We want to build a right hand for robot arms: five fingers, the size of an adult's, with 17 driven joints. It's for university labs and robot makers who want to use ordinary tools and objects, so it has to pinch small parts and wrap round a tool handle of about 30 mm. We expect to sell around 200 a year. It's a premium product: people will pay for a hand that works, so don't save money where it costs function.

Customers have all sorts of arms, so everything has to be inside the hand, with nothing in the forearm. From mounting face to longest fingertip it can be 270 mm at most, the palm 105 mm wide without the thumb, and the whole thing 1.3 kg. Each fingertip should carry 0.5 kg with the finger stretched out, and a wrapped grasp 5 kg. Without load it should open or close fully in 1.2 seconds. Figure on the motors working about a quarter of the time, indoors, in dry labs. If the power is cut it must not drop what it's holding, and when power returns it has to know where every joint is without a homing move.

Our stand and arm adapters are fixed: four M4 screws on a 66 by 30 mm rectangle, a 25 mm centring spigot and a 4 mm dowel 17.5 mm behind the centre. Power and CAN come through one M8 four-pole cable, 24 V and 3 A at most. Customers will break fingers, so one must be replaceable with hand tools.

The designer's answer:

**What half a kilo on a fingertip asks**

A 0.5 kg load is 4.9 N. On the longest finger it acts up to 95 mm from the knuckle, which makes 0.47 N m; the finger's own weight brings that to about 0.50. The middle joint sees about 0.29 N m. The thumb is longer: about 0.85 N m at its base. These torques must last, and must be there at both ends of each joint's travel.

I spend the 17 axes where a pinch needs them: four in the thumb, four in the index finger, which also swings sideways, and three in each other finger.

**Where 17 motors go**

One way is to put all the motors in the palm and pull cords. But a cord to an end joint crosses two other joints and pulls on those too. Each joint also needs a second cord or a return spring, and cords stretch. Changing a finger would then mean threading and tensioning.

So there are as many actuators as axes, each close to its joint. Five larger ones stand in the palm for the knuckles, and twelve small cylinders lie in the digits and the wrist. A finger with its knuckle drive is then one module.

**Screw and lever instead of gears on the joint**

At 72 degrees a second a knuckle turns 12 times a minute, while a small coreless motor does 32,000. A spur or planetary train of about 2,700:1 could be driven backwards by the load, so it would need a brake. A worm would lock, but with a wheel of 6 mm radius, 0.72 N m puts 120 N on a very small tooth.

Behind a 25:1 gearhead, a lead screw pushing an 8.5 mm lever gives nearly the same ratio. Its nut always has at least 5.4 mm of thread engaged, almost eleven turns. A Tr4 x 0.8 thread would have a lead angle of 4 degrees, and lock only while friction stays above about 0.07. Greased bronze on steel can come close to that, and a held tool would drop, so all 17 screws have a lead of 0.5 mm, which locks above about 0.05. A loaded hand must still be shaken with the power off, since a hand that may let go must not ship. The fine lead costs speed: the knuckle's stroke of 11.5 mm takes 11.5 / (0.5 x 32,000 / 25 / 60) = 1.08 s.

**The knuckle drive**

A 10 mm gearmotor, 25:1, turns the screw. Two thrust ball bearings hold the screw's collar, and the screw slides on the flat of the motor shaft, so the gearhead's shaft takes no thrust. At 85 N the motor must give 85 N x 0.5 mm / (2π x 0.27 x 25) = 1.0 mN m. The lever is square to the rod near mid-range and shrinks to 6.1 mm at full bend: 85 N x 6.1 mm = 0.52 N m against the 0.50 needed.

The barrels are 12.5 mm in diameter and stand in one row, 15 to 20 mm apart. They tilt as the lever turns, so each hangs on a spherical bearing at its tail.

**Swinging the index finger**

A separate swing drive would leave the knuckle with one motor's force. Instead two knuckle actuators stand 15 mm apart with ball ends. Equal strokes bend the finger and opposite strokes swing it, on a stainless cross block. I rate bending at 0.9 N m, which leaves force for the swing; 55% of it, 0.49 N m, remains at full bend against 0.47 needed. The inner barrel would touch the middle finger's at a 20 mm pitch, so the index stands 23 mm away.

**Four layers in an 18 mm finger**

Each finger joint except the index knuckle stacks outward from its middle: the rod's eye in a 2.4 mm slot, a tongue out to 5 mm, a lug with its bush from 5.1 to 7.1 mm, and a cheek from 7.2 to 9 mm. The cylinders' motors are folded beside their barrels, because motor and screw in line would not fit a 33 mm segment.

The middle joint has 75 N on a worst lever of 4.05 mm, or 0.30 N m against 0.29. The end joint has 40 N x 4.2 mm = 0.17 against about 0.12.

**The thumb**

It swings on a vertical 5 mm shaft in the wrist, then bends at three parallel joints. A cranked stainless 420 bracket carries it out through a slot in the palm. The base has 143 N x 7.4 mm = 1.06 N m against 0.85. The middle joint has 85 N x 4.2 mm = 0.36 against 0.34, and the end joint 0.18 against 0.14.

The swing is the weak axis. With the thumb stretched out sideways, the load acts 141 mm from the shaft: 0.69 N m, plus about 0.15 for the thumb itself. With gears of 23.5:1 the cylinder would give 125 N x 6.14 mm = 0.77 at the end of its travel, about a tenth too little. It therefore has 27:1, which makes 143 N x 6.14 mm = 0.88 N m against 0.84 at the same motor torque, but a slower swing. The base is bent by the same kind of cylinder.

**Metal parts at 200 hands a year**

Most shapes are needed 200 to 800 times a year, too few to justify a casting die for each, so I mill them. Loaded aluminium parts are 7075-T6, covers and side plates 6061-T6. Each digit segment except the tips is split along its middle, so its pockets open to the seam and a small cutter reaches them; most pocket corners have a 1.3 mm radius. Push rods are turned from stainless 303, then milled at the eye. The barrel is turned and its keyway broached. The NBR pads are moulded, with a plug that bonds into the fingertip.

**Frame and wrist**

A grooved plate on two legs carries the four finger modules; two bridges reach forward to the main board and palm cover. If all 50 N of a grasp lands on the palm 85 mm up, the legs' four M3 screws, 11.2 mm apart front to back, see at most 50 x 85 / (2 x 11.2) = 190 N each. The 7 mm wrist plate takes the given M4 pattern, spigot and dowel.

**Bought parts and power**

Gearmotors, lead screws and servo cylinders are ordered to size. I know of no stock cylinder this short, and its forces are worked out from motor size, ratio and lead, so a first batch must confirm them.

At their ratings all 17 motors take 4.3 A at 12 V, or 52 W of the 72 W supply. The controller grants peaks only up to 5 A. Every axis has a potentiometer.

**Leads**

All motor drivers sit on the main board, so no plug lies inside a digit. Thin 0.8 mm leads cross the finger joints on their axes, where bending hardly changes their length. At the index knuckle the pins fill the axes, so the leads wrap a lug and draw about 8 mm from a slack loop. The thumb's leads end at a coupler in the wrist.

**Putting it together, and changing a finger**

Digits are built from the tip inward and closed round their cylinders. Frame, swing seat and swing drive go on the wrist plate, then bridges and board. Finger modules slide down their grooves and take two screws each. Palm cover, thumb and back cover follow.

To change a finger, the hand comes off its mount, then back cover, thumb and palm cover come off, because the module's screws are at the back and its plugs face the palm. It needs only hand tools, but it is not quick.

**Check against the brief**

- 17 driven joints, all inside the hand: met.
- Length 270 mm: met, 243 mm with the middle finger straight.
- Palm width 105 mm: met, 92 mm.
- Mass 1.3 kg: met by estimate. My budget was 1.0 kg; the parts add up to about 1.14 kg.
- 0.5 kg on each fingertip: not shown yet. On paper only about 4% is to spare at knuckles, middle joints and the thumb swing's worst end, with assumed efficiencies. All of it is to be tested, and a drive that falls short needs a stronger motor, since more gearing costs speed.
- 5 kg in a wrapped grasp: to be tested. Hung on four fingers it is 12.3 N each, which the knuckles bear out to about 40 mm and the middle joints to 24 mm; the palm cover's wall is 1.5 mm, and its bending must be worked out first.
- Pinching small parts: to be tested. Thumb and index finger have four axes each for it.
- Motors working a quarter of the time: to be tested. The cylinders are rated for that duty; the gearmotors' rating, and the heat of up to 52 / 4 = 13 W, are still to be worked out.
- Wrapping a handle: to be tested, and possible only with the thumb. The knuckles lie at the back of the palm, so the fingers alone go less than half way round. The grip on a 30 mm bar has yet to be drawn.
- Full travel in 1.2 s, without load: open. At full motor speed it is 1.08 s for the knuckles. The cylinders' motors do 40,000 rpm. The fingers' middle joints are the slowest, with at most 9 / (0.5 x 40,000 / 42 / 60) = 1.13 s. The thumb swing has a stroke of 12.7 mm, which makes 12.7 / (0.5 x 40,000 / 27 / 60) = 1.03 s. The middle joints have 0.07 s left for starting, stopping and friction, which I must calculate from the ordered motors' data.
- Grip kept without power: to be tested, since it depends on friction in greased screws. If they creep, the motors need brakes, which the model lacks.
- Position known after a stop: met, by a potentiometer at each of the 17 actuators.
- 24 V, 3 A, one M8 socket: met for power, with 5 A x 12 V = 60 W of 72 W. Two poles remain for CAN, whose circuit isn't in the model yet.
- Stand and adapter: met, with four M4 on 66 x 30 mm, a 25 mm recess and a 4 mm dowel hole 17.5 mm behind the centre.
- Finger replaced with hand tools: met, since two M2 screws hold each module.
- Cost: not costed.

Three limits remain. Beyond 55 degrees of bend the index finger's ears straddle its bracket, so the controller must keep it centred. It must also stop the inward swing short of the middle finger. And joints and thumb slot are open, which suits dry labs only.

design.py (build123d, millimetres) builds the pieces and their assembly, and ends with product, the parts list, where each made piece names the folder of its shop programs. Its other words: bodies: what moves as one, the first standing still; joins: how the copies of a body hold; joints: a tree, each at 0 in the pose drawn; loops: pins that close a linkage; couples: gears, screws, belts and cables; cables: drawn only; order: each copy with the way it comes from, and how far; show: about six seconds of the product at work; stands: false if it is held, hung or bolted down; mounted: what a wall, door or bench holds; carries: the load of its use; yearly: how many are made in a year; spec: the ratings, loads, sizes and flows of such a product; drives: what moves each axis; tools: tool points with their payload. Part 1 of 3:

FILE: design.py
"""Five-finger dexterous right hand with 17 driven axes, each moved by its own screw actuator."""

import functools
import math
from collections import defaultdict, namedtuple

from build123d import *


YEARLY = 200

# ---- Fits ----
PRESS = 0.02  # seats of dowels and spherical bearings are reamed so much under size
PIN, PIN_SEAT = 2.01, 2  # the smallest dowels are p6, tight in a hole of nominal size
BUSH_OVER = 0.03  # a wrapped bush to ISO 3547 is so much over size until its seat, reamed H7, closes it; its pin is h6, from 5 mm f7
RUN = 0.03  # play of a pivot
SHELL_GRIP = 7  # from a shell screw's head to the seam
GAP = 0.1  # side play of a lug in its fork
PITCH = {1.6: 0.35, 2: 0.4, 2.5: 0.45, 3: 0.5, 4: 0.7}  # ISO 261 coarse

# ---- Palm: z up from the wrist face, the palm faces -y ----
PLATE_T = 7
WRIST = (42, -24, 8, 7, 24, 3, 10)  # half width; front y, arch, corner; back y, arch, corner
PALM = (46, -28, 10, 6.5, 28, 0.4, 7)  # the same above the heel
HEEL_Z = (32, 46)  # the wrist swells into the palm between these heights
TAPER_Z, TAPER = 98, 0.9  # from here the sides draw in toward the rim
PALM_Y, RAMP_Z, RAMP_R, PALM_EDGE_R = -11, 70, 36, 4.5
RIM = ((-23, 121.5), (-17, 126.5), (-3.5, 126.5), (2.5, 131.5))  # steps of the palm's upper edge
BACK_RISE = 8  # the back cover stands so much above them
SEAM_Y, WALL, INSIDE_X, INSIDE_R = 7, 1.5, 44, 4.2
THUMB_SLOT = (4, 35, 9)  # from x, to x, height
FRONT_SCREWS, LEDGE_Y, LEDGE_GRIP = ((36.5, 10.5), (36.5, 21.5)), -11, 4
PANEL_Z = 50  # up to here the swing seat is the side of the wrist
HEEL_SCREW = (-42.1, 41)
SOCKET_Z = 22  # M8 socket to IEC 61076-2-104 in the back of the wrist
MOUNT_HOLES, MOUNT_RECESS, MOUNT_DOWEL_Y = (66, 30), (25, 5), 17.5  # four M4 for a stand or a flat adapter, whose screws pass outside an arm's 63 mm flange

# ---- Frame ----
FRAME_Y, SPINE_Y = (21.2, 25), (18.8, 22)  # frame plate; the knuckle brackets lie in its grooves
LEG_X, LEG_HALF, LEG_Y, LEG_SCREW_Y = (-24, 17.5), 4, (3, 20.6), (6.2, 17.4)
WAIST_Y, ARCH_Z, GROOVE_Z, SOCKET_TAB = 14.5, 33, 40, (7, 2)  # between legs and plate; the tab's half width and thickness
BRIDGE_Z, BRIDGE_Y, BRIDGE_T, TEETH_X = (63, 89), (-2.6, 1.6), 5, (-24, -4)
BACK_EARS = [(side, heights) for side, top in ((-1, 104), (1, 114)) for heights in ((62,), (top - 24.5, top - 19), (top,))]  # the little finger's side is the lower one
BACK_SCREW_Y, BACK_SCREWS = 18.6, [(side, z) for side, heights in BACK_EARS for z in heights]
MAIN_BOARD, BOARD_T, BOARD_SCREW_X = (-42, 42, -24, 34), 1.6, 38  # its edges, from the middle of its four screws

# ---- Digit segments: origin on the root pivot, x across, z along, -y toward the palm ----
HALF = 9  # half the width of a digit
EYE_X, TONGUE_X, LUG_X, CHEEK_X = 1.2, 5, (5.1, 7.1), 7.2  # the layers of a joint, from its middle outward
HUB_R, SCOOP_R, LUG_R, SLOT_Z, HUB_FLAT, EYE_R = 6, 6.3, 4.3, 4.6, 2.1, 2.2
FRONT_R, BACK_R, LIP_ANGLE = 3.5, 1.5, -28  # the long edges; where the back ends round the next root
HEAD_D, HEAD_X = 5.7, 7.85  # the counterbore in which a shoulder screw's head turns
EDGE_BREAK = 0.6  # along the upper edges of the thumb's flanks
POCKET_R = 1.3  # corners of the pockets
PROXIMAL, PROXIMAL_LONG, MIDDLE = 33, 38, 33
PROXIMAL_FRONT, MIDDLE_FRONT = -15, -13.5
KNUCKLE_LEVER, INDEX_LEVER, MIDDLE_LEVER, TIP_LEVER, THUMB_LEVER = (8.5, 42), (8.5, 30), (6, 44), (6, 29), (6, 43)  # radius, angle above -y
JOINT_PIN, JOINT_SHANK = 7, 4  # the screwed pins of rod eyes and middle joints: length, and that of the ground shank
PROXIMAL_TRUNNION, MIDDLE_TRUNNION, THUMB_TRUNNION = (-4.6, -20.9), (-3.6, 10.4), (-2.4, 10.4)  # the first from the far pivot
BALL_X = 7.5  # the index finger's two rods
Tip = namedtuple("Tip", "length back heel nose pad")  # back y; the pad's seat from heel (y, z) to nose y; pad length and height
FINGERTIP, THUMB_TIP = Tip(31, 6.2, (-12, 10.3), -0.8, (24.2, 4.2)), Tip(36.5, 6.7, (-13.5, 11), -2.2, (28, 4.4))

Finger = namedtuple("Finger", "x z length bent")
KNUCKLE_Y = 17
FINGERS = {
    "index": Finger(29, 139.5, PROXIMAL, (4, 4, 26)),
    "middle": Finger(6, 141, PROXIMAL_LONG, (7, 15, 13)),
    "ring": Finger(-14, 136, PROXIMAL, (7, 17, 17)),
    "little": Finger(-34, 131, PROXIMAL, (10, 28, 19)),
}
INDEX_SPREAD = 1
KNUCKLE_RANGE, MIDDLE_RANGE, TIP_RANGE, SPREAD_RANGE = (0, 85), (0, 90), (-15, 75), (-13.5, 13.5)

# ---- Thumb ----
SWING_AT, SWING_TURN = (22, -13.5, 29.3), 10
SWING_LEVER, SWING_TAIL = (9, 210), (-32.5, -5.5)
SWING_SHAFT, SWING_BUSH, SWING_HUB = (5, 24), (7, 8, (10, 1)), 4.2  # the bush's outside, length and flange; the hub's radius and half height
SHAFT_FLAT, SET_SCREW_ANGLE = 2.2, -42  # the set screw faces the slot
SEAT_GAP, SEAT_LUG, TAIL_FORK, TAIL_STEP = 5.25, 7, HEAD_X, 16  # the forks of the swing shaft and of its cylinder
BASE_PIN, BASE_BUSH, BASE_HEAD, BASE_STOP = (4, 18), (5.5, 4), 4.2, 35  # the base pivot; half the width of the bracket's head; the angle of its stop
THUMB_PIVOT, BASE_EYE = (24, 17.5, 5), (8.2, -2.8)  # on the swing bracket; the base cylinder's eye from that pivot
THUMB_KNUCKLE, THUMB_MIDDLE = (11, 83), 37.5
THUMB_BENT = (-36.5, 18.5, 23.5)
UP_TRUNNION, DOWN_TRUNNION = (-1.8, 53.2), (9.3, 56)
COVER_Z, COVER_SEAM, COVER_X = (5.5, 49.5), 7.5, 11
COVER_FRONT, COVER_BACK = (-7.8, -12, -11.2), (14.8, 26.4, 29.5)  # y at the covers' foot, middle and top
COVER_SCREWS = {"inner": ((-3.2, 7.8), (-5.5, 44.8)), "outer": ((11.4, 8.2), (23.5, 44.8))}  # the upper ones are on the far side only
PLATE_SCREWS = ((-5.3, 67.3), (18.8, 74), (20.8, 64))
PLATE_EDGE = ((-14, 62.5), (-0.5, 62.5), (0.5, 58.2), (4.9, 55.4), (4.9, 51), (15.5, 51), (15.5, 55.8), (34, 55.8))
SWING_RANGE, BASE_RANGE, THUMB_MIDDLE_RANGE, THUMB_TIP_RANGE = (-25, 65), (-12, 33), (-26, 54), (-39, 46)

TAIL = (-7.5, -91)  # from the knuckle
BARREL_D, NOSE_D, MOTOR_D, ROD_D = 12.5, 10, 10, 7
MOTOR_VOLTS, KNUCKLE_AMPS = 12, 0.33  # at the rated 85 N
BARREL_Z, NOSE_Z, MOTOR_Z, CROSS_PIN_Z = (6.5, 75.8), 70, (11.5, 41.5), 9
SPINDLE_END, ROD_LENGTH = 69.6, 30.5
NUT_HEAD, NUT_SPIGOT, NUT_RELIEF = 2.5, (6, 0.5, 5.5), (5.3, 1.1)  # the spigot's thread, pitch and length; the relief's diameter and width
NUT_SEAT = NUT_SPIGOT[2] + 1, NUT_SPIGOT[2] + 2  # the rod is tapped and drilled so deep
KEYWAY, KEY_R = (3, 4.7), 4.6  # width and reach of the barrel's keyway; the key is part of the nut's head
STOP_KEY, STOP_X, STOP_Z = (2, 8), 3.6, 66.7  # a parallel key to DIN 6885 lies across the keyway, borne at both ends: 52 MPa at the peak thrust
CAP_Z, CAP_EYE_R, LEAD_HOLE = 5, 4.4, (2.4, -2.4)  # the motor's lead leaves through the tail cap
KNUCKLE_ROD_EYE, INDEX_ROD_EYE, ROD_BORE = (2.5, -3.6), (4.1, -10), (4.2, 17.1)  # radius and shoulder of the eyes
BALL_JOINT = (3, 6.5, 2.6, 5)  # spherical plain bearing: bore, outside, ring width, ball width
SPINDLE_D, SPINDLE_LEAD = 4, 0.5  # a trapezoidal thread, so fine that it locks itself while friction stays above about 0.05, which is to be tested
THRUST_WIDTH, SHAFT_WASHER, COLLAR = 4, 1.3, (7.5, 1)  # a thrust ball bearing F4-10M lies on each side of the spindle's collar
COLLAR_Z = MOTOR_Z[1] + THRUST_WIDTH, MOTOR_Z[1] + THRUST_WIDTH + COLLAR[1]
THRUST_Z = COLLAR_Z[1] + THRUST_WIDTH  # the barrel's shoulder takes the pull, the gearhead's housing the push
KNUCKLE_LENGTHS = THRUST_Z + NUT_HEAD + ROD_LENGTH, STOP_Z + ROD_LENGTH  # between the pins, with the nut's head on the thrust bearing and on the stop key
SENSOR_X, SENSOR_Z, SENSOR = -4.4, (51.5, 69.5), (4.8, 2.6)  # the sealed potentiometer lies in a pocket of the barrel's closed wall: its width and height
SENSOR_TRAVEL, PLUNGER_D, PLUNGER_EYE = 15, 1.2, (3.2, 1.6)  # its travel is 0.65 longer than the stroke at each end
SENSOR_PIN = (-0.7, 0, -11.7)  # the bottom of a blind hole in the rod's solid end; this pin moves the plunger and nothing else
BRACKET_FOOT, SPINE_HALF, TAIL_SLOT = TAIL[1] + 1, 4.8, (BALL_JOINT[3] + GAP) / 2  # of a knuckle bracket
RIB_HALF, RIB_Y = 3.4, 0  # the rib along the index bracket's spine, which bears two actuators: half its width, and its face
CROSS, CROSS_Y, SPREAD_PIN, SPREAD_BUSH = 2.5, (-2, 5), (3, 14), (4.5, 3)  # the index finger's cross block: half its height, front and back; its pin and bushes

# The three short ones are folded. Their motor lies beside the barrel, at the back of the segment, and spur gears in the head turn a nut between two thrust rings.
# Their rod is the screw; its flatted tail keeps it from turning, passes between the trunnions' threads, and moves the potentiometer in the barrel.
# In the two others motor, planetary gears, thrust bearing and screw lie in line, and the rod is the nut.
Servo = namedtuple("Servo", "d tail body rod neck shortest stroke motor beside ratio lead rated peak grams")  # the barrel runs from tail to body; the motor's diameter and length, and its x and y; forces in N
SERVOS = {
    "Finger servo": Servo(12, -2.8, 10.4, 4, 5.5, 16.3, 9, (8, 12), (2.2, 5.9), 42, 0.5, 75, 130, 9),
    "Tip servo": Servo(10, -2.2, 11.4, 3.5, 7.6, 18.1, 9, (7, 12), (2.3, 5.1), 37, 0.5, 40, 80, 7),
    "Thumb tip servo": Servo(10, -2.2, 15.5, 3.5, 7.6, 22.8, 9, (7, 14), (2.3, 5.1), 37, 0.5, 45, 90, 8),
    "Thumb servo": Servo(12, 4.6, 18.6, 4, 7, 27, 9, (10, 12), None, 26, 0.5, 85, 170, 14),
    "Long servo": Servo(12, 4.6, 40.4, 4, 6, 47.8, 13.5, (10, 12), None, 27, 0.5, 143, 250, 24),
}
SERVO_RPM, SERVO_IDLE, SERVO_EFFICIENCY = 40000, 0.015, (0.34, 0.27)  # a coreless motor's speed and amps without load; 0.8 for gears and bearings times 0.42 for the thin screw of those in line, 0.34 for the thicker one of the folded
GEAR_HEAD, MOTOR_SLEEVE, TRUNNION_R, TRUNNION_DEPTH = 3.4, 0.2, 2.2, 3.6
OUTLETS = {"Finger servo": [(-2.8, 5.9, 7)], "Tip servo": [(0, 3.3, -4)], "Thumb tip servo": [(0, 2.8, -1.9)], "Thumb servo": [(0, 4.2, -14.2)], "Long servo": [(-4.1, 4.3, 12), (-1, 1, 3)]}  # of their leads
LEAD_D, LEAD_BEND, JOINT_FREE = 0.8, 2.7, 3.3  # each servo's five-core lead and the radius of its fixed bends; it is free so far each side of a joint's axis


def servo_torque(servo):
    """The motor's N m at the rated force: 0.7 to 1.3 mN m for each cm3 of motor, which it bears a quarter of the time."""
    return servo.rated * servo.lead / 1000 / (2 * math.pi * SERVO_EFFICIENCY[bool(servo.beside)] * servo.ratio)


def servo_amps(servo):
    return round(SERVO_IDLE + servo_torque(servo) * SERVO_RPM * math.pi / 30 / MOTOR_VOLTS, 2)


ARC = "arc"
CUT, COMMON = Mode.SUBTRACT, Mode.INTERSECT
X, Y, Z = Vector(1, 0, 0), Vector(0, 1, 0), Vector(0, 0, 1)


# ======== Sketches and features ========


def polar(radius, degrees, about=(0, 0)):
    return about[0] + radius * math.cos(math.radians(degrees)), about[1] + radius * math.sin(math.radians(degrees))


def eye_of(lever):
    return polar(lever[0], 180 - lever[1])


def outline(*points):
    """A closed sketch. (u, v) is a corner, (u, v, r) a rounded one, and (u, v, ARC) a point that an arc runs through."""
    with BuildSketch() as sketch:
        with BuildLine():
            for a, b, c in zip(points, points[1:] + points[:1], points[2:] + points[:2]):
                if ARC in b:
                    ThreePointArc(a[:2], b[:2], c[:2])
                elif ARC not in a:
                    Line(a[:2], b[:2])
        make_face()
        for u, v, radius in (p for p in points if len(p) == 3 and ARC not in p):
            fillet(sketch.vertices().sort_by_distance((u, v, 0))[0], radius)
    return sketch.sketch


def window(u0, u1, v0, v1, radius=0):
    return outline(*((u, v, radius) if radius else (u, v) for u, v in ((u0, v0), (u1, v0), (u1, v1), (u0, v1))))


def oblong(a, b, width):
    """A slot between the centres a and b."""
    with BuildSketch() as sketch:
        with Locations((Vector(a) + Vector(b)) / 2):
            SlotCenterToCenter(math.dist(a, b), width, rotation=math.degrees(math.atan2(b[1] - a[1], b[0] - a[0])))
    return sketch.sketch


def tab(centre, radius, foot):
    """A round-ended lug that runs along v from its centre to foot."""
    u, v = centre
    return outline((u - radius, foot), (u - radius, v), (u, v + math.copysign(radius, v - foot), ARC), (u + radius, v), (u + radius, foot))


def along_x(sketch, x0, x1, mode=Mode.ADD):
    """Extrudes a sketch drawn in y and z."""
    return extrude(Plane.YZ.offset(x0) * sketch, x1 - x0, dir=X, mode=mode)


def along_y(sketch, y0, y1, mode=Mode.ADD):
    """Extrudes a sketch drawn in x and z."""
    return extrude(Plane.XZ.offset(-y0) * sketch, y1 - y0, dir=Y, mode=mode)


def along_z(sketch, z0, z1, mode=Mode.ADD):
    return extrude(Plane.XY.offset(z0) * sketch, z1 - z0, dir=Z, mode=mode)


def turned(*points, mode=Mode.ADD):
    """Revolves a profile of (radius, z) about z."""
    return revolve(Plane.XZ * outline(*points), Axis.Z, mode=mode)


def hole(d, at, way, depth, mode=CUT):
    with Locations(Plane(at, z_dir=way)):
        Cylinder(d / 2, depth, align=(Align.CENTER, Align.CENTER, Align.MIN), mode=mode)


def tapped(d, at, way, depth):
    """A blind thread, drilled two pitches deeper."""
    hole(d, at, way, depth)
    hole(d - PITCH[d], at, way, depth + 2 * PITCH[d])


def lead_in(d, at, way, size=0.3):
    """The chamfer or countersink at the mouth of a hole."""
    with Locations(Plane(at, z_dir=way)):
        Cone(d / 2 + size, d / 2, size, align=(Align.CENTER, Align.CENTER, Align.MIN), mode=CUT)


def reamed(d, at, way, depth, mouth=0.3):
    hole(d, at, way, depth)
    lead_in(d, at, way, mouth)


def seat(d, at, way, depth):
    """The press seat of a dowel or spherical bearing."""
    reamed(d - PRESS, at, way, depth)


def nearest(shapes, *point):
    return shapes.sort_by_distance(point)[0]


# ======== Palm ========


def plan(half, front, front_arch, front_r, back, back_arch, back_r):
    """A section of wrist or palm: straight sides between two arches."""
    return outline((-half, front + front_arch, front_r), (0, front, ARC), (half, front + front_arch, front_r), (half, back - back_arch, back_r), (0, back, ARC), (-half, back - back_arch, back_r))


def plan_at(z):
    swell = min(max((z - HEEL_Z[0]) / (HEEL_Z[1] - HEEL_Z[0]), 0), 1)
    half, *rest = (a + (b - a) * (1 - math.cos(math.pi * swell)) / 2 for a, b in zip(WRIST, PALM))
    return Plane.XY.offset(z) * plan(half - TAPER * (max(z - TAPER_Z, 0) / (RIM[-1][1] - TAPER_Z)) ** 2, *rest)


def hollow_of_palm(inset=0):
    """All that lies before the flat of the palm and its ramp down to the heel."""
    centre, radius = (PALM_Y - RAMP_R, RAMP_Z), RAMP_R + inset
    return outline((PALM_Y + inset, 160), polar(radius, 0, centre), (*polar(radius, -40, centre), ARC), polar(radius, -80, centre), (-50, 160))


@functools.cache
def palm_skin():
    sections = [plan_at(z) for z in range(4, 146, 2)]
    with BuildPart() as skin:
        loft(sections)
        along_x(hollow_of_palm(), -60, 60, CUT)
        flat, ramp = (nearest(skin.faces(), 0, PALM_Y, z) for z in (RAMP_Z + 30, RAMP_Z - 10))
        fillet([e for e in flat.edges() + ramp.edges() if abs(e.center().X) > 20 or e.center().Z < HEEL_Z[1]], PALM_EDGE_R)
    return skin.part


@functools.cache
def wrist_room():
    """The inside of wrist and heel, less the ledge that the two front screws pass."""
    half, front, front_arch, _, back, back_arch, back_r = WRIST
    half, ledge_x = half - 2, FRONT_SCREWS[0][0] - 3
    with BuildPart() as room:
        along_z(outline((-half, front + WALL + 7.4, 5.5), (0, front + WALL, ARC), (ledge_x, front + WALL + 5.1, 5.5), (ledge_x, 0), (half, 0),
                        (half, back - WALL - back_arch, back_r - WALL), (0, back - WALL, ARC), (-half, back - WALL - back_arch, back_r - WALL)), 0, RAMP_Z + 5)
        along_x(hollow_of_palm(WALL), -60, 60, CUT)
        flat, ramp = (nearest(room.faces(), 0, PALM_Y, z) for z in (RAMP_Z + 3, RAMP_Z - 10))
        fillet([e for e in flat.edges() + ramp.edges() if abs(e.center().X) > 20 or e.center().Z < HEEL_Z[1]], INSIDE_R)
    return room.part


@functools.cache
def palm_room():
    """The inside of the palm."""
    with BuildPart() as room:
        along_y(window(-INSIDE_X, INSIDE_X, 44, 170, 6.5), PALM_Y + WALL, PALM[4] - WALL - PALM[5])
        fillet(room.faces().sort_by(Axis.Y)[0].edges(), INSIDE_R)
        fillet(room.faces().sort_by(Axis.Y)[-1].edges(), PALM[6] - WALL)
    return room.part


def cover_screw_hole(y, z, side):
    hole(1.8, (side * (INSIDE_X - 1), y, z), side * X, 4)
    hole(2.7, (side * (INSIDE_X + 1), y, z), side * X, 2)


def make_palm_cover():
    with BuildPart() as cover:
        add(palm_skin())
        along_y(outline((-50, PLATE_T + 0.3), (-50, RIM[0][1]), *((x, z, 5) for x, z in RIM), (50, RIM[-1][1]), (50, PLATE_T + 0.3)), -40, SEAM_Y, COMMON)
        add(wrist_room(), mode=CUT)
        add(palm_room(), mode=CUT)
        along_y(window(20, 50, 0, PANEL_Z + GAP), LEDGE_Y, SEAM_Y, CUT)
        x0, x1, height = THUMB_SLOT
        along_y(oblong((x0 + height / 2, SWING_AT[2]), (x1 - height / 2, SWING_AT[2]), height), -40, 0, CUT)
        for x, z in FRONT_SCREWS:
            hole(1.8, (x, LEDGE_Y, z), -Y, LEDGE_GRIP)
            hole(3.3, (x, LEDGE_Y - LEDGE_GRIP, z), -Y, 8)
        hole(1.8, (HEEL_SCREW[0], SEAM_Y, HEEL_SCREW[1]), -Y, 30)
        hole(2.7, (HEEL_SCREW[0], SEAM_Y - SHELL_GRIP, HEEL_SCREW[1]), -Y, 30)
        for z in BRIDGE_Z:  # into the bridges' ends
            for side in (-1, 1):
                cover_screw_hole(sum(BRIDGE_Y) / 2, z, side)
    return cover.part


def make_back_cover():
    low, high = RIM[0][1], RIM[-1][1]
    with BuildPart() as cover:
        add(palm_skin())
        along_y(outline((-50, PLATE_T + 0.3), (-50, low), (-43.4, low, 3.2), (-40, low + BACK_RISE, 4), *((x, z + BACK_RISE, 5) for x, z in RIM),
                        (40, high + BACK_RISE, 6), (45.4, high), (50, high), (50, PLATE_T + 0.3)), SEAM_Y, 40, COMMON)
        add(wrist_room(), mode=CUT)
        add(palm_room(), mode=CUT)
        along_y(window(-39.6, -24, 38, 50, 3.2), SEAM_Y, SPINE_Y[1] + 0.4, CUT)  # room for the little finger's bracket
        hole(11, (0, SEAM_Y, SOCKET_Z), Y, 30)
        tapped(1.6, (HEEL_SCREW[0], SEAM_Y, HEEL_SCREW[1]), Y, 3.6)
        for side, z in BACK_SCREWS:
            cover_screw_hole(BACK_SCREW_Y, z, side)
    return cover.part


# The feet of the swing seat and the tail seat: x0, x1, y0, y1 and the screws into them
SEAT_FOOT, SEAT_SCREWS = (31.5, 39.5, LEDGE_Y, SEAM_Y - GAP), ((35.5, -3.3), (35.5, 3.7))
TAIL_FOOT, TAIL_SCREWS = (-37.5, -28.5, -1.5, 11.5), ((-33, 1.5), (-33, 8.5))
FOOT_Z = PLATE_T - 1  # they stand in pockets of the wrist plate
LEG_SCREWS, LEG_DOWELS = [(x, y) for x in LEG_X for y in LEG_SCREW_Y], [(x, sum(LEG_SCREW_Y) / 2) for x in LEG_X]
PLATE_BOLTS = (*SEAT_SCREWS, *TAIL_SCREWS, *LEG_SCREWS)
PLATE_POCKETS, PLATE_FLOOR = ((-27, -14.5, -18, 1.5), (-12.5, 16.5, -21, -14.3)), 2  # they save weight
CARRIER = Pos(SWING_AT) * Rot(0, 0, -90 - SWING_TURN)  # the swing bracket's frame
COUPLER, COUPLER_AT = (7.6, 5, 11), (35.3, SEAT_FOOT[3], 17)  # of the thumb's leads, on the back of the swing seat
SWING_EYE = (CARRIER * Pos(polar(*SWING_LEVER))).position


def make_wrist_plate():
    recess, depth = MOUNT_RECESS
    with BuildPart() as plate:
        along_z(plan(*WRIST), 0, PLATE_T)
        chamfer(plate.edges().filter_by(Plane.XY), 0.4)
        for x0, x1, y0, y1 in (SEAT_FOOT, TAIL_FOOT):
            along_z(window(x0 - GAP, x1 + GAP, y0 - GAP, y1 + GAP, 1.6), FOOT_Z, PLATE_T, CUT)
        for pocket in PLATE_POCKETS:
            along_z(window(*pocket, 3.2), PLATE_FLOOR, PLATE_T, CUT)
        for x, y in PLATE_BOLTS:
            hole(3.4, (x, y, 0), Z, PLATE_T)
            hole(6.1, (x, y, 0), Z, 3.4)
        for x, y in LEG_DOWELS:
            seat(3, (x, y, PLATE_T), -Z, PLATE_T)
        hole(SWING_SHAFT[0] + 0.6, (*SWING_AT[:2], 0), Z, PLATE_T)  # the swing shaft and its lever's pin go in from below
        hole(4.2, (SWING_EYE.X, SWING_EYE.Y, 0), Z, PLATE_T)
        reamed(recess, (0, 0, 0), Z, depth, 0.4)
        with GridLocations(*MOUNT_HOLES, 2, 2):
            hole(4, (0, 0, 0), Z, PLATE_T)
        hole(4.01, (0, MOUNT_DOWEL_Y, 0), Z, PLATE_T)
    return plate.part


BRACKET_SCREWS = (-24, -75)  # below the knuckle


def make_palm_frame():
    """A grooved plate on two legs that carries the four finger modules."""
    front, back = FRAME_Y
    little, ring, middle, index = (FINGERS[name] for name in ("little", "ring", "middle", "index"))
    (left, right), (toe, heel), (tab_half, tab_t) = LEG_X, LEG_Y, SOCKET_TAB
    with BuildPart() as frame:
        along_x(outline((toe, PLATE_T), (heel, PLATE_T), (heel, 43.6, 4.2), (back, 47.2), (back, 59.5), (front, 59.5), (WAIST_Y, 50), (WAIST_Y, 43, 8), (toe, 14)), left - LEG_HALF, right + LEG_HALF)
        along_y(window(left + LEG_HALF, right - LEG_HALF, 0, ARCH_Z, 3.2), toe, heel - tab_t, CUT)
        along_y(outline((left + LEG_HALF, 0), (left + LEG_HALF, ARCH_Z, 3.2), (-tab_half, ARCH_Z, 3.2), (-tab_half, SOCKET_Z), (0, SOCKET_Z - tab_half, ARC), (tab_half, SOCKET_Z), (tab_half, ARCH_Z, 3.2),
                        (right - LEG_HALF, ARCH_Z, 3.2), (right - LEG_HALF, 0)), heel - tab_t, heel, CUT)
        hole(8.2, (0, heel, SOCKET_Z), -Y, tab_t)
        along_y(outline((-41, 51, 3), (left - LEG_HALF, 51, 3.2), (left - LEG_HALF, 47.2), (right + LEG_HALF, 47.2), (right + LEG_HALF, 51, 3.2), (41, 51, 3),
                        (41, index.z - 14, 3), (-4, index.z - 14, 2), (-4, little.z - 12, 3.2), (-41, little.z - 12, 1)), front, back)
        for side, heights in BACK_EARS:  # for the back cover
            along_z(outline((side * 40.6, 16.6, 1), (side * INSIDE_X, 16.6), (side * INSIDE_X, 20.6), (side * 42.6, 20.6), (side * 42.6, 24), (side * 40.6, 24)), heights[0] - 2.5, heights[-1] + 2.5)
        for finger in FINGERS.values():
            along_y(window(finger.x - SPINE_HALF - GAP, finger.x + SPINE_HALF + GAP, GROOVE_Z, 140, 3.2), 10, SPINE_Y[1], CUT)
            for z in BRACKET_SCREWS:
                hole(2.2, (finger.x, back, finger.z + z), -Y, 4)
                lead_in(2.2, (finger.x, back, finger.z + z), -Y, 1.14)
            along_y(oblong((finger.x, finger.z - 33), (finger.x, finger.z - 61), 7), front, back, CUT)
        for side, z in BACK_SCREWS:
            hole(1.6, (side * INSIDE_X, BACK_SCREW_Y, z), -side * X, 6)
        between = (middle.x + index.x) / 2
        along_y(oblong((between, 76), (between, 114), 8), front, back, CUT)
        for x in TEETH_X:
            for z in BRIDGE_Z:
                hole(2.2, (x, back, z), -Y, 4)
                lead_in(2.2, (x, back, z), -Y, 1.14)
        for x, y in LEG_SCREWS:
            tapped(3, (x, y, PLATE_T), Z, 6)
        for x, y in LEG_DOWELS:
            reamed(3 + RUN, (x, y, PLATE_T), Z, 5)
    return frame.part


def make_palm_bridge():
    """Reaches forward between the actuators, and carries the main board and the palm cover."""
    front, back = BRIDGE_Y
    teeth = [p for x in reversed(TEETH_X) for p in ((x + 2.2, back, 1.6), (x + 2.2, FRAME_Y[0]), (x - 2.2, FRAME_Y[0]), (x - 2.2, back, 1.6))]
    boss = BOARD_SCREW_X - 2.5  # the board rests on the two ends only
    relief = (-boss, front), (3 - boss, front + 1.3, 3), (boss - 3, front + 1.3, 3), (boss, front)
    with BuildPart() as bridge:
        along_z(outline((-INSIDE_X, front), *relief, (INSIDE_X, front), (INSIDE_X, back), *teeth, (-INSIDE_X, back)), -BRIDGE_T / 2, BRIDGE_T / 2)
        for side in (-1, 1):
            tapped(1.6, (side * INSIDE_X, (front + back) / 2, 0), -side * X, 3.6)
            hole(2, (side * BOARD_SCREW_X, front, 0), Y, back - front)
        for x in TEETH_X:
            tapped(2, (x, FRAME_Y[0], 0), -Y, 4.9)
    return bridge.part


def bracket_spine(top, face=SPINE_Y[0] - KNUCKLE_Y):
    """The strip of a knuckle bracket that lies in the frame's groove; its threads run through to that face."""
    front, back = (y - KNUCKLE_Y for y in SPINE_Y)
    along_y(window(-SPINE_HALF, SPINE_HALF, BRACKET_FOOT, top), front, back)
    for z in BRACKET_SCREWS:
        hole(2, (0, back, z), -Y, back - face)


def tail_lug():
    """Reaches from the spine under the actuator's barrel."""
    y, z = TAIL
    back, beside = FRAME_Y[0] - KNUCKLE_Y - 1, y + BARREL_D / 2
    return outline((back, BRACKET_FOOT), (back, z + 12), (beside, z + 7), (beside, z + 4.3, POCKET_R), (y, z + 3.5), (y - 3.5, z, ARC), polar(3.5, -62, TAIL), (SPINE_Y[0] - KNUCKLE_Y, BRACKET_FOOT))


def make_knuckle_bracket():
    """Holds a finger at its top and the tail of that finger's actuator at its foot."""
    floor = SPINE_Y[0] - KNUCKLE_Y
    with BuildPart() as bracket:
        along_x(outline((-LUG_R, 0), (0, LUG_R, ARC), (LUG_R, 0), (4, -20), (floor, -20), (-LUG_R, -12, 3)), -LUG_X[1], LUG_X[1])
        along_y(window(-LUG_X[0], LUG_X[0], -25, 10), -10, floor, CUT)
        along_y(window(-LUG_X[0], LUG_X[0], -HUB_R - 1.8, 10), -10, 10, CUT)
        along_x(tail_lug(), -SPINE_HALF, SPINE_HALF)
        along_y(window(-TAIL_SLOT, TAIL_SLOT, TAIL[1] - 15, TAIL[1] + 15), -20, floor, CUT)
        bracket_spine(-HUB_R - 1.8)
        for side in (-1, 1):
            reamed(4.5, (side * LUG_X[1], 0, 0), -side * X, 3)
        seat(3, (-SPINE_HALF, *TAIL), X, 2 * SPINE_HALF)
    return bracket.part


def make_index_bracket():
    """Its fork carries the index finger's swing pin; two actuators hang on its foot."""
    inner = CROSS_Y[0] - GAP, CROSS_Y[1] + GAP
    front, back = inner[0] - SPREAD_BUSH[1], inner[1] + SPREAD_BUSH[1]
    spine = [y - KNUCKLE_Y for y in SPINE_Y]
    sweep = INDEX_LEVER[0] - 2.95  # the finger's ears pass outside this radius
    with BuildPart() as bracket:
        along_y(tab((0, 0), 3.4, -24), front, back)
        along_x(outline((front, 5), (front, -2.2), (*polar(sweep, 225), ARC), (-2, -5.2, POCKET_R), (-2, -15), (spine[0], -22), (spine[1], -22), (spine[1], -13), (back, -7), (back, 5)), -4, 4, COMMON)
        along_x(outline((front, -2), (front, -4), (-3.6, -12.1), (0, -18.6), (0, -2)), -1.5, 1.5)
        along_x(window(*inner, -CROSS - 1, 10, 2), -6, 6, CUT)
        along_y(window(-RIB_HALF, RIB_HALF, TAIL[1] + 5, -15), RIB_Y, spine[0])
        bracket_spine(-12, RIB_Y)
        along_x(tail_lug(), -TONGUE_X, TONGUE_X)
        hole(3, (-TONGUE_X, *TAIL), X, 2 * TONGUE_X)
        for y, way in ((front, Y), (back, -Y)):
            reamed(SPREAD_BUSH[0], (0, y, 0), way, (back - front) / 2)
    return bracket.part


def make_index_cross():
    front, back = CROSS_Y
    with BuildPart() as cross:
        along_x(outline((front, -CROSS, 2), (back, -CROSS, 2), (back, CROSS, 0.7), (front, CROSS, 0.7)), -TONGUE_X, TONGUE_X)
        hole(2, (-TONGUE_X, 0, 0), X, 2 * TONGUE_X)
        reamed(SPREAD_PIN[0] - PRESS, (0, front, 0), Y, back - front, 0.2)
    return cross.part


# ======== Knuckle actuator ========


def barrel_profiles():
    """The barrel's nose, the mouth of its guide and the motor's bore, each from its open end."""
    foot, top = BARREL_Z
    guide, bore = ROD_D / 2, (MOTOR_D + RUN) / 2
    return (((NOSE_D / 2 - 0.4, top), (NOSE_D / 2, top - 0.4), (NOSE_D / 2, NOSE_Z + 2), (BARREL_D / 2, NOSE_Z)),
            ((guide + 0.3, top), (guide, top - 0.3)),
            ((bore + 0.3, foot), (bore, foot + 0.3), (bore, THRUST_Z), (guide, THRUST_Z)))


def stop_key(play=0):
    width, length = STOP_KEY
    return oblong(((width - length) / 2, width / 2), ((length - width) / 2, width / 2), width + 2 * play)


def make_actuator_barrel():
    """Holds the gearmotor and the spindle's bearings, and guides the rod."""
    nose, mouth, bore = barrel_profiles()
    top, keyway, pocket = BARREL_Z[1], KEYWAY[0] / 2, (SENSOR[0] + GAP) / 2
    with BuildPart() as barrel:
        turned((BARREL_D / 2, BARREL_Z[0]), *reversed(nose), *mouth, *reversed(bore))
        hole(PIN_SEAT, (-BARREL_D / 2, 0, CROSS_PIN_Z), X, BARREL_D)
        along_x(window(-keyway, keyway, THRUST_Z, top), 0, KEYWAY[1], CUT)
        along_x(window(-keyway - GAP, keyway + GAP, NOSE_Z + 0.5, top + 2, POCKET_R), 0, BARREL_D, CUT)  # the keyway runs out through the thin nose
        along_x(Pos(0, STOP_Z) * stop_key(RUN), STOP_X, BARREL_D, CUT)
        along_x(window(-pocket, pocket, SENSOR_Z[0], top + 2, POCKET_R), -BARREL_D, SENSOR_X, CUT)
        along_x(oblong((0, KNUCKLE_LENGTHS[0] + SENSOR_PIN[2]), (0, top), 2.6), -BARREL_D, 0, CUT)  # the rod always covers this slot
    return barrel.part


def cap_profile():
    foot, spigot = BARREL_Z[0], MOTOR_D / 2 - 0.01
    return (spigot - 0.4, MOTOR_Z[0] - GAP), (spigot, MOTOR_Z[0] - 0.5), (spigot, foot), (BARREL_D / 2, foot), (BARREL_D / 2, CAP_Z)


def make_tail_cap():
    """Closes the barrel behind the gearmotor, and carries the tail's spherical bearing."""
    half, profile = BALL_JOINT[2] / 2, cap_profile()
    with BuildPart() as cap:
        turned((0, profile[0][1]), *profile, (0, CAP_Z))
        along_x(tab((0, 0), CAP_EYE_R, CAP_Z), -half, half)
        seat(BALL_JOINT[1], (half, 0, 0), -X, 2 * half)
        hole(2 + RUN, (-BARREL_D / 2, 0, CROSS_PIN_Z), X, BARREL_D)
        hole(1.8, (*LEAD_HOLE, CAP_Z), Z, 8)
    return cap.part


def rod_profile(shoulder):
    radius = ROD_D / 2 - RUN
    return (radius - 0.3, -ROD_LENGTH), (radius, 0.3 - ROD_LENGTH), (radius, shoulder)


def rod_shank(shoulder):
    """The round part of a push rod, with its origin in the eye."""
    foot, (thread_d, pitch, _) = -ROD_LENGTH, NUT_SPIGOT
    turned((0, foot), *rod_profile(shoulder), (0, shoulder))
    hole(thread_d, (0, 0, foot), Z, NUT_SEAT[0])
    hole(thread_d - pitch, (0, 0, foot), Z, NUT_SEAT[1])
    hole(ROD_BORE[0], (0, 0, foot), Z, ROD_BORE[1])
    hole(PIN_SEAT, SENSOR_PIN, -X, ROD_D)
    hole(PIN_SEAT - 0.2, SENSOR_PIN, X, 0.8)


def make_knuckle_rod():
    radius, shoulder = KNUCKLE_ROD_EYE
    with BuildPart() as rod:
        rod_shank(shoulder)
        along_x(tab((0, 0), radius, shoulder), GAP - EYE_X, EYE_X - GAP)
        reamed(2 + RUN, (GAP - EYE_X, 0, 0), X, 2 * EYE_X, 0.2)
    return rod.part


def make_index_rod():
    half, (radius, shoulder) = BALL_JOINT[2] / 2, INDEX_ROD_EYE
    with BuildPart() as rod:
        rod_shank(shoulder)
        along_x(outline((-1.8, shoulder), (-1.8, -3.7, 1.6), (0, radius, ARC), (1.8, -3.7, 1.6), (1.8, shoulder)), -half, half)
        reamed(BALL_JOINT[1] - PRESS, (half, 0, 0), -X, 2 * half, 0.2)
    return rod.part


def spigot_profile():
    d, _, length = NUT_SPIGOT
    return (d / 2 - 0.35, length), (d / 2, length - 0.35)


def make_spindle_nut():
    """Screwed into the rod up to its head, with thread lock; its key takes the screw's torque and ends the stroke.

    Key and eye are milled with nut and rod screwed home on gauges, so that they line up."""
    radius, flank, flat, (neck, relief) = ROD_D / 2 - RUN, KEYWAY[0] / 2 - RUN, SPINDLE_D / 2 + GAP, NUT_RELIEF
    with BuildPart() as nut:
        along_z(outline((5, flank), (flat, flank, 1.05), (flat, side := math.sqrt(radius**2 - flat**2)), (-radius, 0, ARC), (flat, -side), (flat, -flank, 1.05), (5, -flank)), -NUT_HEAD, 0)
        hole(2 * KEY_R, (0, 0, 0), -Z, NUT_HEAD, COMMON)
        turned((0, NUT_SPIGOT[2]), *spigot_profile(), (NUT_SPIGOT[0] / 2, relief), (neck / 2, relief), (neck / 2, 0), (0, 0))
        hole(SPINDLE_D, (0, 0, -NUT_HEAD), Z, NUT_HEAD + NUT_SPIGOT[2])
    return nut.part




def shell_blank(front, back):
    """Half a segment between its front line and its back arc, with the long edges rounded."""
    with BuildPart() as blank:
        along_x(outline(front[0], back[0], (*back[1], ARC), back[2], front[1]), 0, HALF)
        flank = lambda: blank.faces().sort_by(Axis.X)[-1].edges()
        fillet(nearest(flank(), HALF, *((a + b) / 2 for a, b in zip(*front))), FRONT_R)
        fillet(nearest(flank(), HALF, *back[1]), BACK_R)
    return blank.part


def broken_profile(sketch, above):
    """Trims a half shell to its profile, with a chamfer along the flank's edges above that height."""
    with BuildPart() as profile:
        along_x(sketch, 0, HALF)
        chamfer([e for e in profile.faces().sort_by(Axis.X)[-1].edges() if e.center().Z > above], EDGE_BREAK)
    add(profile.part, mode=COMMON)


def hub(front_angle):
    """A profile's round root, from the back to the front."""
    return (14, 0), polar(HUB_R, 0), (0, -HUB_R, ARC), polar(HUB_R, front_angle)


def scoop(length, front_angle):
    """A profile's hollow for the next segment's root, from the front to the back."""
    pivot = (0, length)
    lip = polar(SCOOP_R, LIP_ANGLE, pivot)
    return polar(SCOOP_R, front_angle, pivot), (*polar(SCOOP_R, -55, pivot), ARC), lip, (14, lip[1])


def root_fork(lever, notch, side=1):
    """Parts one side of a root into tongue and cheek, and clears the tongue for the rod."""
    y, z = eye_of(lever)
    along_x(window(-20, 20, -10, SLOT_Z), side * TONGUE_X, side * CHEEK_X, CUT)
    along_x(outline((-0.6, -10), (-0.6, -2.3), (-HUB_FLAT, -2.3), (-HUB_FLAT, z - 2.3), (y - 2.3, z - 2.3), (y - 2.3, notch), (-20, notch), (-20, -10)), 0, side * TONGUE_X, CUT)


def far_lug(length, bush, foot):
    lip = polar(SCOOP_R, LIP_ANGLE, (0, length))
    along_x(tab((0, length), LUG_R, length - foot), *LUG_X)
    along_x(window(0, lip[0], length - foot, lip[1]), *LUG_X)
    reamed(bush, (LUG_X[0], 0, length), X, 2)


def shoulder_screw_hole(y, z, inner):
    hole(3 + RUN, (inner, y, z), X, HALF - inner)
    hole(HEAD_D, (HEAD_X, y, z), X, 2)


def split_face(side, screws, dowels):
    """Screws go in from the left half; the dowels are pressed into the right one."""
    for y, z in screws:
        if side > 0:
            tapped(1.6, (0, y, z), X, 3.6)
        else:
            hole(1.8, (0, y, z), X, HALF)
            hole(2.7, (SHELL_GRIP, y, z), X, 3)
    for y, z in dowels:
        reamed(PIN_SEAT if side > 0 else 2 + RUN, (0, y, z), X, 3.3, 0.2)


def eye_pin_hole(side, lever, way_in=2.2):
    """The rod's pin slides in through the left half, and is screwed into the right one."""
    if side > 0:
        tapped(2, (0, *eye_of(lever)), X, TONGUE_X + 0.9)
    else:
        hole(2 + RUN, (0, *eye_of(lever)), X, TONGUE_X)
        hole(way_in, (TONGUE_X, *eye_of(lever)), X, HALF)


def fork_pin_hole(at, way, half):
    """The same in a fork of one piece, which the pin enters from that way."""
    reamed(2 + RUN, Vector(at) + way * half, -way, half, 0.2)
    hole(2, at, -way, half)


def handed(side):
    if side < 0:
        mirror(about=Plane.YZ, mode=Mode.REPLACE)


Layout = namedtuple("Layout", "trunnion screws dowels")


def proximal_layout(length):
    return Layout((PROXIMAL_TRUNNION[0], length + PROXIMAL_TRUNNION[1]), ((-12.4, 13.8), (4.3, length - 7.4)), ((-13.1, 11.2), (-13.1, length - 16.6)))


INDEX_LUG_R, LEAD_FLANGE = 4, (5.4, 0.7)  # the index finger's leads wrap the rim of its left lug, behind a flange of this radius and thickness
BALL_ROOM_R, BALL_ROOM_Z = 4.6, 4.4  # round the ball end of an index rod: its radius, and the height of its centre
LUG_WEB_X, FLANK_WEB_X, WEB_KNEE = 3.6, 4.3, (-7.9, 9.9)  # webs tie each ear of the index finger to its lug and flank: their inner faces, and the corner under the servo

def make_proximal_shell(side, length=PROXIMAL, index=False):
    trunnion, screws, dowels = proximal_layout(length)
    low, front, lug = trunnion[1], PROXIMAL_FRONT, INDEX_LUG_R
    floor, head, roof = low - 5.8, low + 6.1, low + 11.4  # of the motor's bay
    with BuildPart() as mouth:
        along_x(window(-11.6, -LUG_R - GAP, head, length), 0, 7.3)
        fillet(nearest(mouth.edges(), 7.3, -11.6, length - 5), FRONT_R)
    with BuildPart() as shell:
        add(shell_blank(((front, -8), (front, length)), ((4.9, -8), (7.2, length * 0.55), (6.3, length))))
        root = ((14, SLOT_Z), (lug, SLOT_Z), (lug, 0), (0, -lug, ARC), (-lug, 0), (-lug, 1.6), (-9.5, 1.6, 2.6), (-12, 9), (front - 1, 9)) if index else (*hub(228), (front - 1, 8.6))
        along_x(outline(*root, (front - 1, length - 16.5), (-6.6, length - 7.6), *scoop(length, -85)), 0, HALF, COMMON)
        if index:
            ball = eye_of(INDEX_LEVER)
            along_x(oblong((-20, BALL_ROOM_Z), (ball[0], BALL_ROOM_Z), 2 * BALL_ROOM_R), TONGUE_X, HALF, CUT)  # room for the ball end
            along_x(window(-10, 10, -10, SLOT_Z), LUG_X[1], HALF, CUT)
            below = (-8, 1.5), (-8, -10), (10, -10), (10, SLOT_Z)
            along_x(outline(*below, (3.7, SLOT_Z), (2.3, 6.8, POCKET_R), (-5, 6.8, POCKET_R), (-5, 1.7, 2.5)), 0, LUG_WEB_X, CUT)  # room for the bracket's fork
            along_x(outline(*below, (-5, SLOT_Z, POCKET_R), (-5, 1.7, 1.5)), LUG_WEB_X, LUG_X[0], CUT)  # and for the cross
            along_x(window(-20, -2, -10, 6.8), 0, 1.7, CUT)
            hole(3, (0, *ball), X, TONGUE_X)
            if side < 0:
                rim, thickness = LEAD_FLANGE
                along_x(outline((0, SLOT_Z), (rim, SLOT_Z), (rim, 0), (*polar(rim, -45), ARC), (0, -rim), (0, -3), (3, 0, ARC), (0, 3)), LUG_X[1], LUG_X[1] + thickness)
                along_x(outline((lug, 0), (5.8, 0), (5.8, low, POCKET_R), (1, low, POCKET_R), (lug, SLOT_Z, 3)), 0, LUG_X[1], CUT)  # the leads' way in
            reamed(4.5, (LUG_X[0], 0, 0), X, 2)
        else:
            root_fork(KNUCKLE_LEVER, 9.2)
            eye_pin_hole(side, KNUCKLE_LEVER, 2.6)
            hole(2, (0, 0, 0), X, TONGUE_X)
            shoulder_screw_hole(0, 0, CHEEK_X)
            if side < 0:
                along_x(oblong((0, floor - 2.9), (0, floor + 2), 2.7), 0, 3.6, CUT)  # the leads step aside from the motor
        along_x(window(-10.4, 1.3, -10, low), 0, EYE_X, CUT)  # the rod's eye and the leads
        bay = (-3.4, low - 3.4), (-3.4, floor, POCKET_R), (2.2, floor), (2.2, length)
        along_x(outline((-10.4, low - 3.4, POCKET_R), *bay, (-10.4, length)), 0, FLANK_WEB_X if index else LUG_X[0], CUT)
        if index:
            along_x(outline((*WEB_KNEE, POCKET_R), *bay, (WEB_KNEE[0], length)), FLANK_WEB_X, LUG_X[0], CUT)
        add(mouth.part, mode=CUT)
        along_x(outline((-2, floor, POCKET_R), (6, floor, POCKET_R), (6.1, roof, POCKET_R), (-6, roof), (-6, head), (-2.4, head)), 0, 6.6, CUT)
        far_lug(length, 3.5, 8)
        shoulder_screw_hole(*trunnion, LUG_X[0])
        split_face(side, screws, dowels)
        handed(side)
    return shell.part


MIDDLE_LAYOUT = Layout(MIDDLE_TRUNNION, ((-11, 14.2), (4.3, MIDDLE - 7.6)), ((3.6, 1.8), (-11.6, 17.2)))
THUMB_LAYOUT = Layout(THUMB_TRUNNION, ((-13.2, 23.5), (5.2, THUMB_MIDDLE - 8.5)), ((3.8, 2), (-13.2, 19)))
OIL_HOLE = (4.2, -1.5)  # through the cheek, at the rim of the lug


def middle_inside(side, length, lever, layout, floor, roof):
    """What the second segments of fingers and thumb have in common; floor and roof are the back corners of the motor's bay."""
    boss = layout.trunnion[0] + TRUNNION_R
    root_fork(lever, 9)
    along_x(window(-8, 1.3, -10, 9), 0, EYE_X, CUT)
    along_x(outline((-7.9, 6.8, POCKET_R), (-3, 6.3, 3), (2.2, 6.3, POCKET_R), (2.2, length), (-8.8, length), (-8.8, length - 7.6), (-10.4, length - 10, POCKET_R)), 0, LUG_X[0], CUT)
    along_x(outline((boss, floor[1], POCKET_R), (*floor, POCKET_R), (*roof, POCKET_R), (boss - 2, roof[1], POCKET_R), (boss, layout.trunnion[1] + 1)), 0, 6.2, CUT)
    far_lug(length, 4.5, 7)
    hole(2, (0, 0, 0), X, TONGUE_X)
    reamed(2 + RUN, (HALF, 0, 0), -X, HALF - CHEEK_X, 0.2)
    eye_pin_hole(side, lever)
    hole(1.2, (CHEEK_X, *OIL_HOLE), X, 2)
    shoulder_screw_hole(*layout.trunnion, LUG_X[0])
    split_face(side, layout.screws, layout.dowels)
    handed(side)


def make_middle_shell(side):
    front = MIDDLE_FRONT
    with BuildPart() as shell:
        add(shell_blank(((front, -8), (front, MIDDLE)), ((4.9, -8), (7.2, MIDDLE * 0.55), (6.3, MIDDLE))))
        along_x(outline(*hub(188), (-7.1, 6.8, 2), (front - 1, 14.2), (front - 1, MIDDLE - 10.2), (-7.6, MIDDLE - 5.5), *scoop(MIDDLE, -100)), 0, HALF, COMMON)
        middle_inside(side, MIDDLE, MIDDLE_LEVER, MIDDLE_LAYOUT, (5.8, 6.3), (5.3, 22.8))
    return shell.part


def make_thumb_middle_shell(side):
    length = THUMB_MIDDLE
    with BuildPart() as shell:
        add(shell_blank(((-22.2, -8), (-13.6, length)), ((3.2, -8), (9.1, 19), (6.6, length))))
        broken_profile(outline(*hub(197), (-8.7, 7.5, 3), (-19, 17), (-17, 26.4), (-6.4, length - 4.7, 3), *scoop(length, -105)), 26)
        middle_inside(side, length, THUMB_LEVER, THUMB_LAYOUT, (6.9, 8.6), (5.8, 26.9))
    return shell.part


def pad_seat(tip):
    """The slanted face of a tip, with z out of it and y toward the nose."""
    heel, nose = Vector(0, *tip.heel), Vector(0, tip.nose, tip.length)
    return Plane((heel + nose) / 2, x_dir=X, z_dir=X.cross(nose - heel))


PLUG = (8, 13, 2)  # of a pad, in its tip's pocket
TIP_HOLES = ((4.4, 0.4), (4.1, 7))  # in each flank


def plug():
    return window(-PLUG[0] / 2, PLUG[0] / 2, -PLUG[1] / 2 - 1, PLUG[1] / 2 - 1, 3)


def make_tip(tip):
    nail_z = tip.length * 0.48
    slope = math.atan2(tip.back - 2.6, tip.length - 5)
    back = Plane((0, 2.6, tip.length), x_dir=-X, z_dir=(0, math.cos(slope), math.sin(slope)))
    with BuildPart() as bevel:  # round the nail
        extrude(back.offset(-1.8) * outline((-12, 3), (-12, nail_z - tip.length - 5), (-7, nail_z - tip.length + 2), (7, nail_z - tip.length + 2), (12, nail_z - tip.length - 5), (12, 3)), 3, dir=back.z_dir)
        loft([back.offset(height) * tab((0, -HALF), radius, -30) for height, radius in ((-1.8, HALF + 0.4), (1.2, HALF - 2))], mode=CUT)
    with BuildPart() as body:
        along_x(outline((tip.back, 5, 12), polar(HUB_R, -8), (0, -HUB_R, ARC), (-HUB_R, 0), (-HUB_R, 5.6, 2), tip.heel, (tip.nose, tip.length), (2.6, tip.length)), -HALF, HALF)
        chamfer([e for e in body.edges().filter_by(Plane.YZ) if e.center().Y > -1 and e.center().Z < tip.length - 1], 0.4)
        along_y(tab((0, tip.length - HALF - GAP), HALF, -10), -20, 20, COMMON)
        add(bevel.part, mode=CUT)
        eye = eye_of(TIP_LEVER)
        boss = eye[0] - 2.3
        throat = 5.6 + (boss + HUB_R) * (tip.heel[1] - 5.6) / (tip.heel[0] + HUB_R)
        along_x(window(-20, 20, -10, 5.6), -EYE_X, EYE_X, CUT)
        for side in (-1, 1):
            root_fork(TIP_LEVER, SLOT_Z, side)
            along_x(outline((boss, eye[1] - 2.3), (boss, throat, 2.6), tip.heel, (-4, tip.heel[1]), (-4, eye[1] - 2.3)), side * EYE_X, side * TONGUE_X)
            hole(2, (0, 0, 0), side * X, TONGUE_X)
            hole(3.1, (side * CHEEK_X, 0, 0), side * X, 2)
            hole(HEAD_D, (side * HEAD_X, 0, 0), side * X, 2)
            for y, z in TIP_HOLES:
                hole(1.2, (side * CHEEK_X, y, z), side * X, 2)
        hole(2 + RUN, (0, *eye), -X, TONGUE_X)
        hole(2, (0, *eye), X, TONGUE_X)
        along_x(oblong(eye, (eye[0] - 5, eye[1]), 2.6), -HALF, -CHEEK_X, CUT)  # the way in for the rod's pin
        extrude(pad_seat(tip) * plug(), PLUG[2], dir=-pad_seat(tip).z_dir, mode=CUT)
    return body.part


def make_pad(tip):
    """A rubber dome, round at the nose and square at the heel."""
    length, height = tip.pad
    half, end = HALF - 0.15, length / 2 - 0.4
    rim = [(0, -end), (0.45 * half, -end), (0.8 * half, 0.7 - end), (0.97 * half, 4 - end), (half, end - 10.5), (0.92 * half, end - 6), (0.7 * half, end - 2.8), (0.38 * half, end - 0.75), (0, end)]
    rim += [(-x, y) for x, y in reversed(rim[1:-1])]
    crown = -0.08 * length
    with BuildPart() as pad:
        sections = []
        for size, rise in ((1, 0), (0.98, 0.22), (0.92, 0.44), (0.8, 0.64), (0.6, 0.82), (0.36, 0.94), (0.16, 0.988)):
            with BuildSketch(Plane.XY.offset(height * rise), mode=Mode.PRIVATE) as section:
                with BuildLine():
                    Spline([(x * size, crown + (y - crown) * size) for x, y in rim], periodic=True)
                make_face()
            sections.append(section.sketch.face())
        loft([*sections, Vertex(0, crown, height)])
        along_z(plug(), GAP - PLUG[2], 0)
    return pad.part


# ======== Thumb base ========


def cover_line(heights, inset=0):
    """The arc of a thumb cover from foot to top."""
    foot, top = COVER_Z
    return (heights[0] + inset * 1.2, foot), (heights[1] + inset, (foot + top) / 2, ARC), (heights[2] + inset, top)


@functools.cache
def thumb_head():
    """Half of the thumb base above its covers."""
    with BuildPart() as head:
        add(shell_blank(((-9.6, 45), (-9, 88)), ((29.6, 45), (27.6, 65), (17, 88))))
        broken_profile(outline((-12, COVER_Z[1]), (-12, 68.8), (1.5, 76, 4), polar(7.3, -92, THUMB_KNUCKLE), (*polar(7.3, -45, THUMB_KNUCKLE), ARC), polar(7.3, 5, THUMB_KNUCKLE), (34, 83.6), (34, COVER_Z[1])), 68)
    return head.part


def side_plate_area(shift=0):
    first, *between, last = ((y + shift * ((y < 10) - (y > 10)), z + shift) for y, z in PLATE_EDGE)
    return outline(first, *((y, z, POCKET_R) for y, z in between), last, (last[0], 95), (first[0], 95))


BASE_LAYOUT = Layout(None, ((-5.6, 15.6), (19, 23), (21, 52.5), (15.5, 68)), ((-3.8, 11.8), (24.5, 59)))
BASE_LUG_X = BASE_HEAD + GAP, BASE_HEAD + GAP + BASE_BUSH[1]
BASE_WINDOW_Z = 47  # under the inner cover the front wall is open up to here, and ends in a blunt edge


def make_thumb_base_half(side):
    with BuildPart() as core:  # what the covers hide
        back = [y - relief for y, relief in zip(COVER_BACK, (0, 0.4, 1.1))]  # the milled corner under the head stays clear of the cover
        along_x(outline(*cover_line(COVER_FRONT, 1.4), *reversed(cover_line(back, -1.4))), 0, HALF)
        fillet(core.faces().sort_by(Axis.X)[-1].edges().filter_by(GeomType.CIRCLE), 3.2)
    with BuildPart() as half:
        add(thumb_head())
        add(core.part)
        along_x(side_plate_area(), LUG_X[1], HALF, CUT)
        along_x(tab((0, 0), 4.4, COVER_Z[0]), *BASE_LUG_X)
        reamed(BASE_BUSH[0], (BASE_LUG_X[0], 0, 0), X, BASE_BUSH[1])
        along_x(window(1.6, 15.8, 13.6, 52, 1.6), 0, 6.3, CUT)  # the cylinder that bends the base
        along_x(window(4, 12.2, 0, 15), 0, BASE_LUG_X[0], CUT)
        along_x(outline((-12.2, 36.8), (12.6, 36.8), (12.6, 58.8, POCKET_R), (-5.4, 60), (-9.2, BASE_WINDOW_Z), (-12.2, BASE_WINDOW_Z)), 0, LUG_X[0], CUT)  # both tails, and the motor of the second
        along_x(outline((-7.2, 58.4, POCKET_R), (5.6, 55.6, POCKET_R), (10.6, 72, POCKET_R), (-3.6, 74.6)), 0, 3.9, CUT)  # the cylinder that bends the middle
        along_x(outline((-5.6, 58.05, POCKET_R), (5.6, 55.6, POCKET_R), (10.6, 72, POCKET_R), (-2.05, 74.3)), 0, 6.3, CUT)
        for (y, z), way, depth in ((PLATE_SCREWS[0], 3, 3.9), (COVER_SCREWS["outer"][0], -3, BASE_LUG_X[0])):  # bays in which two threads end
            along_x(oblong((y, z), (y + way, z), 2.6), 0, depth, CUT)
        along_x(outline((-2.6, 70), (9.8, 70), (11.6, 84), (-1, 84)), 0, LUG_X[0], CUT)
        along_x(outline((-4, 0), (-4, COVER_Z[0]), (-0.7, COVER_Z[0], 2.6), (-0.7, 15), (1.9, 15), (1.9, 0)), 0, 1.5, CUT)  # the leads come in over a rounded mouth
        along_x(outline((-0.7, 13.6), (-7, 21.5, 3), (-7, 38), (3, 38), (3, 13.6)), 0, LUG_X[0], CUT)  # and their slack bows out here
        along_x(outline((17.3, 27, POCKET_R), (22.6, 27, POCKET_R), (25.2, 41.5, POCKET_R), (17.3, 41.5, POCKET_R)), 0, 7.3, CUT)  # saves weight
        along_x(tab(THUMB_KNUCKLE, LUG_R, 75), *LUG_X)
        reamed(3.5, (LUG_X[0], *THUMB_KNUCKLE), X, 2)
        shoulder_screw_hole(*UP_TRUNNION, LUG_X[0])
        hole(3 + RUN, (LUG_X[0], *DOWN_TRUNNION), X, 2)
        for y, z in PLATE_SCREWS:
            hole(1.6, (0, y, z), X, HALF)
        for screws in COVER_SCREWS.values():
            for y, z in screws[: 1 if side > 0 else 2]:
                hole(1.6, (0, y, z), X, HALF)
        split_face(side, BASE_LAYOUT.screws, BASE_LAYOUT.dowels)
        handed(side)
    return half.part


def make_thumb_side_plate(side):
    with BuildPart() as plate:
        add(thumb_head())
        along_x(side_plate_area(0.15), LUG_X[1], HALF, COMMON)
        hole(3.2, (0, *DOWN_TRUNNION), X, HALF)
        hole(HEAD_D, (HEAD_X, *DOWN_TRUNNION), X, 2)
        for y, z in PLATE_SCREWS:
            hole(1.8, (0, y, z), X, HALF)
            hole(2.7, (LUG_X[1] + 1, y, z), X, 2)
        if side < 0:
            hole(2.7, (LUG_X[1], *BASE_LAYOUT.screws[-1]), X, 0.6)  # over a screw's head
        handed(side)
    return plate.part
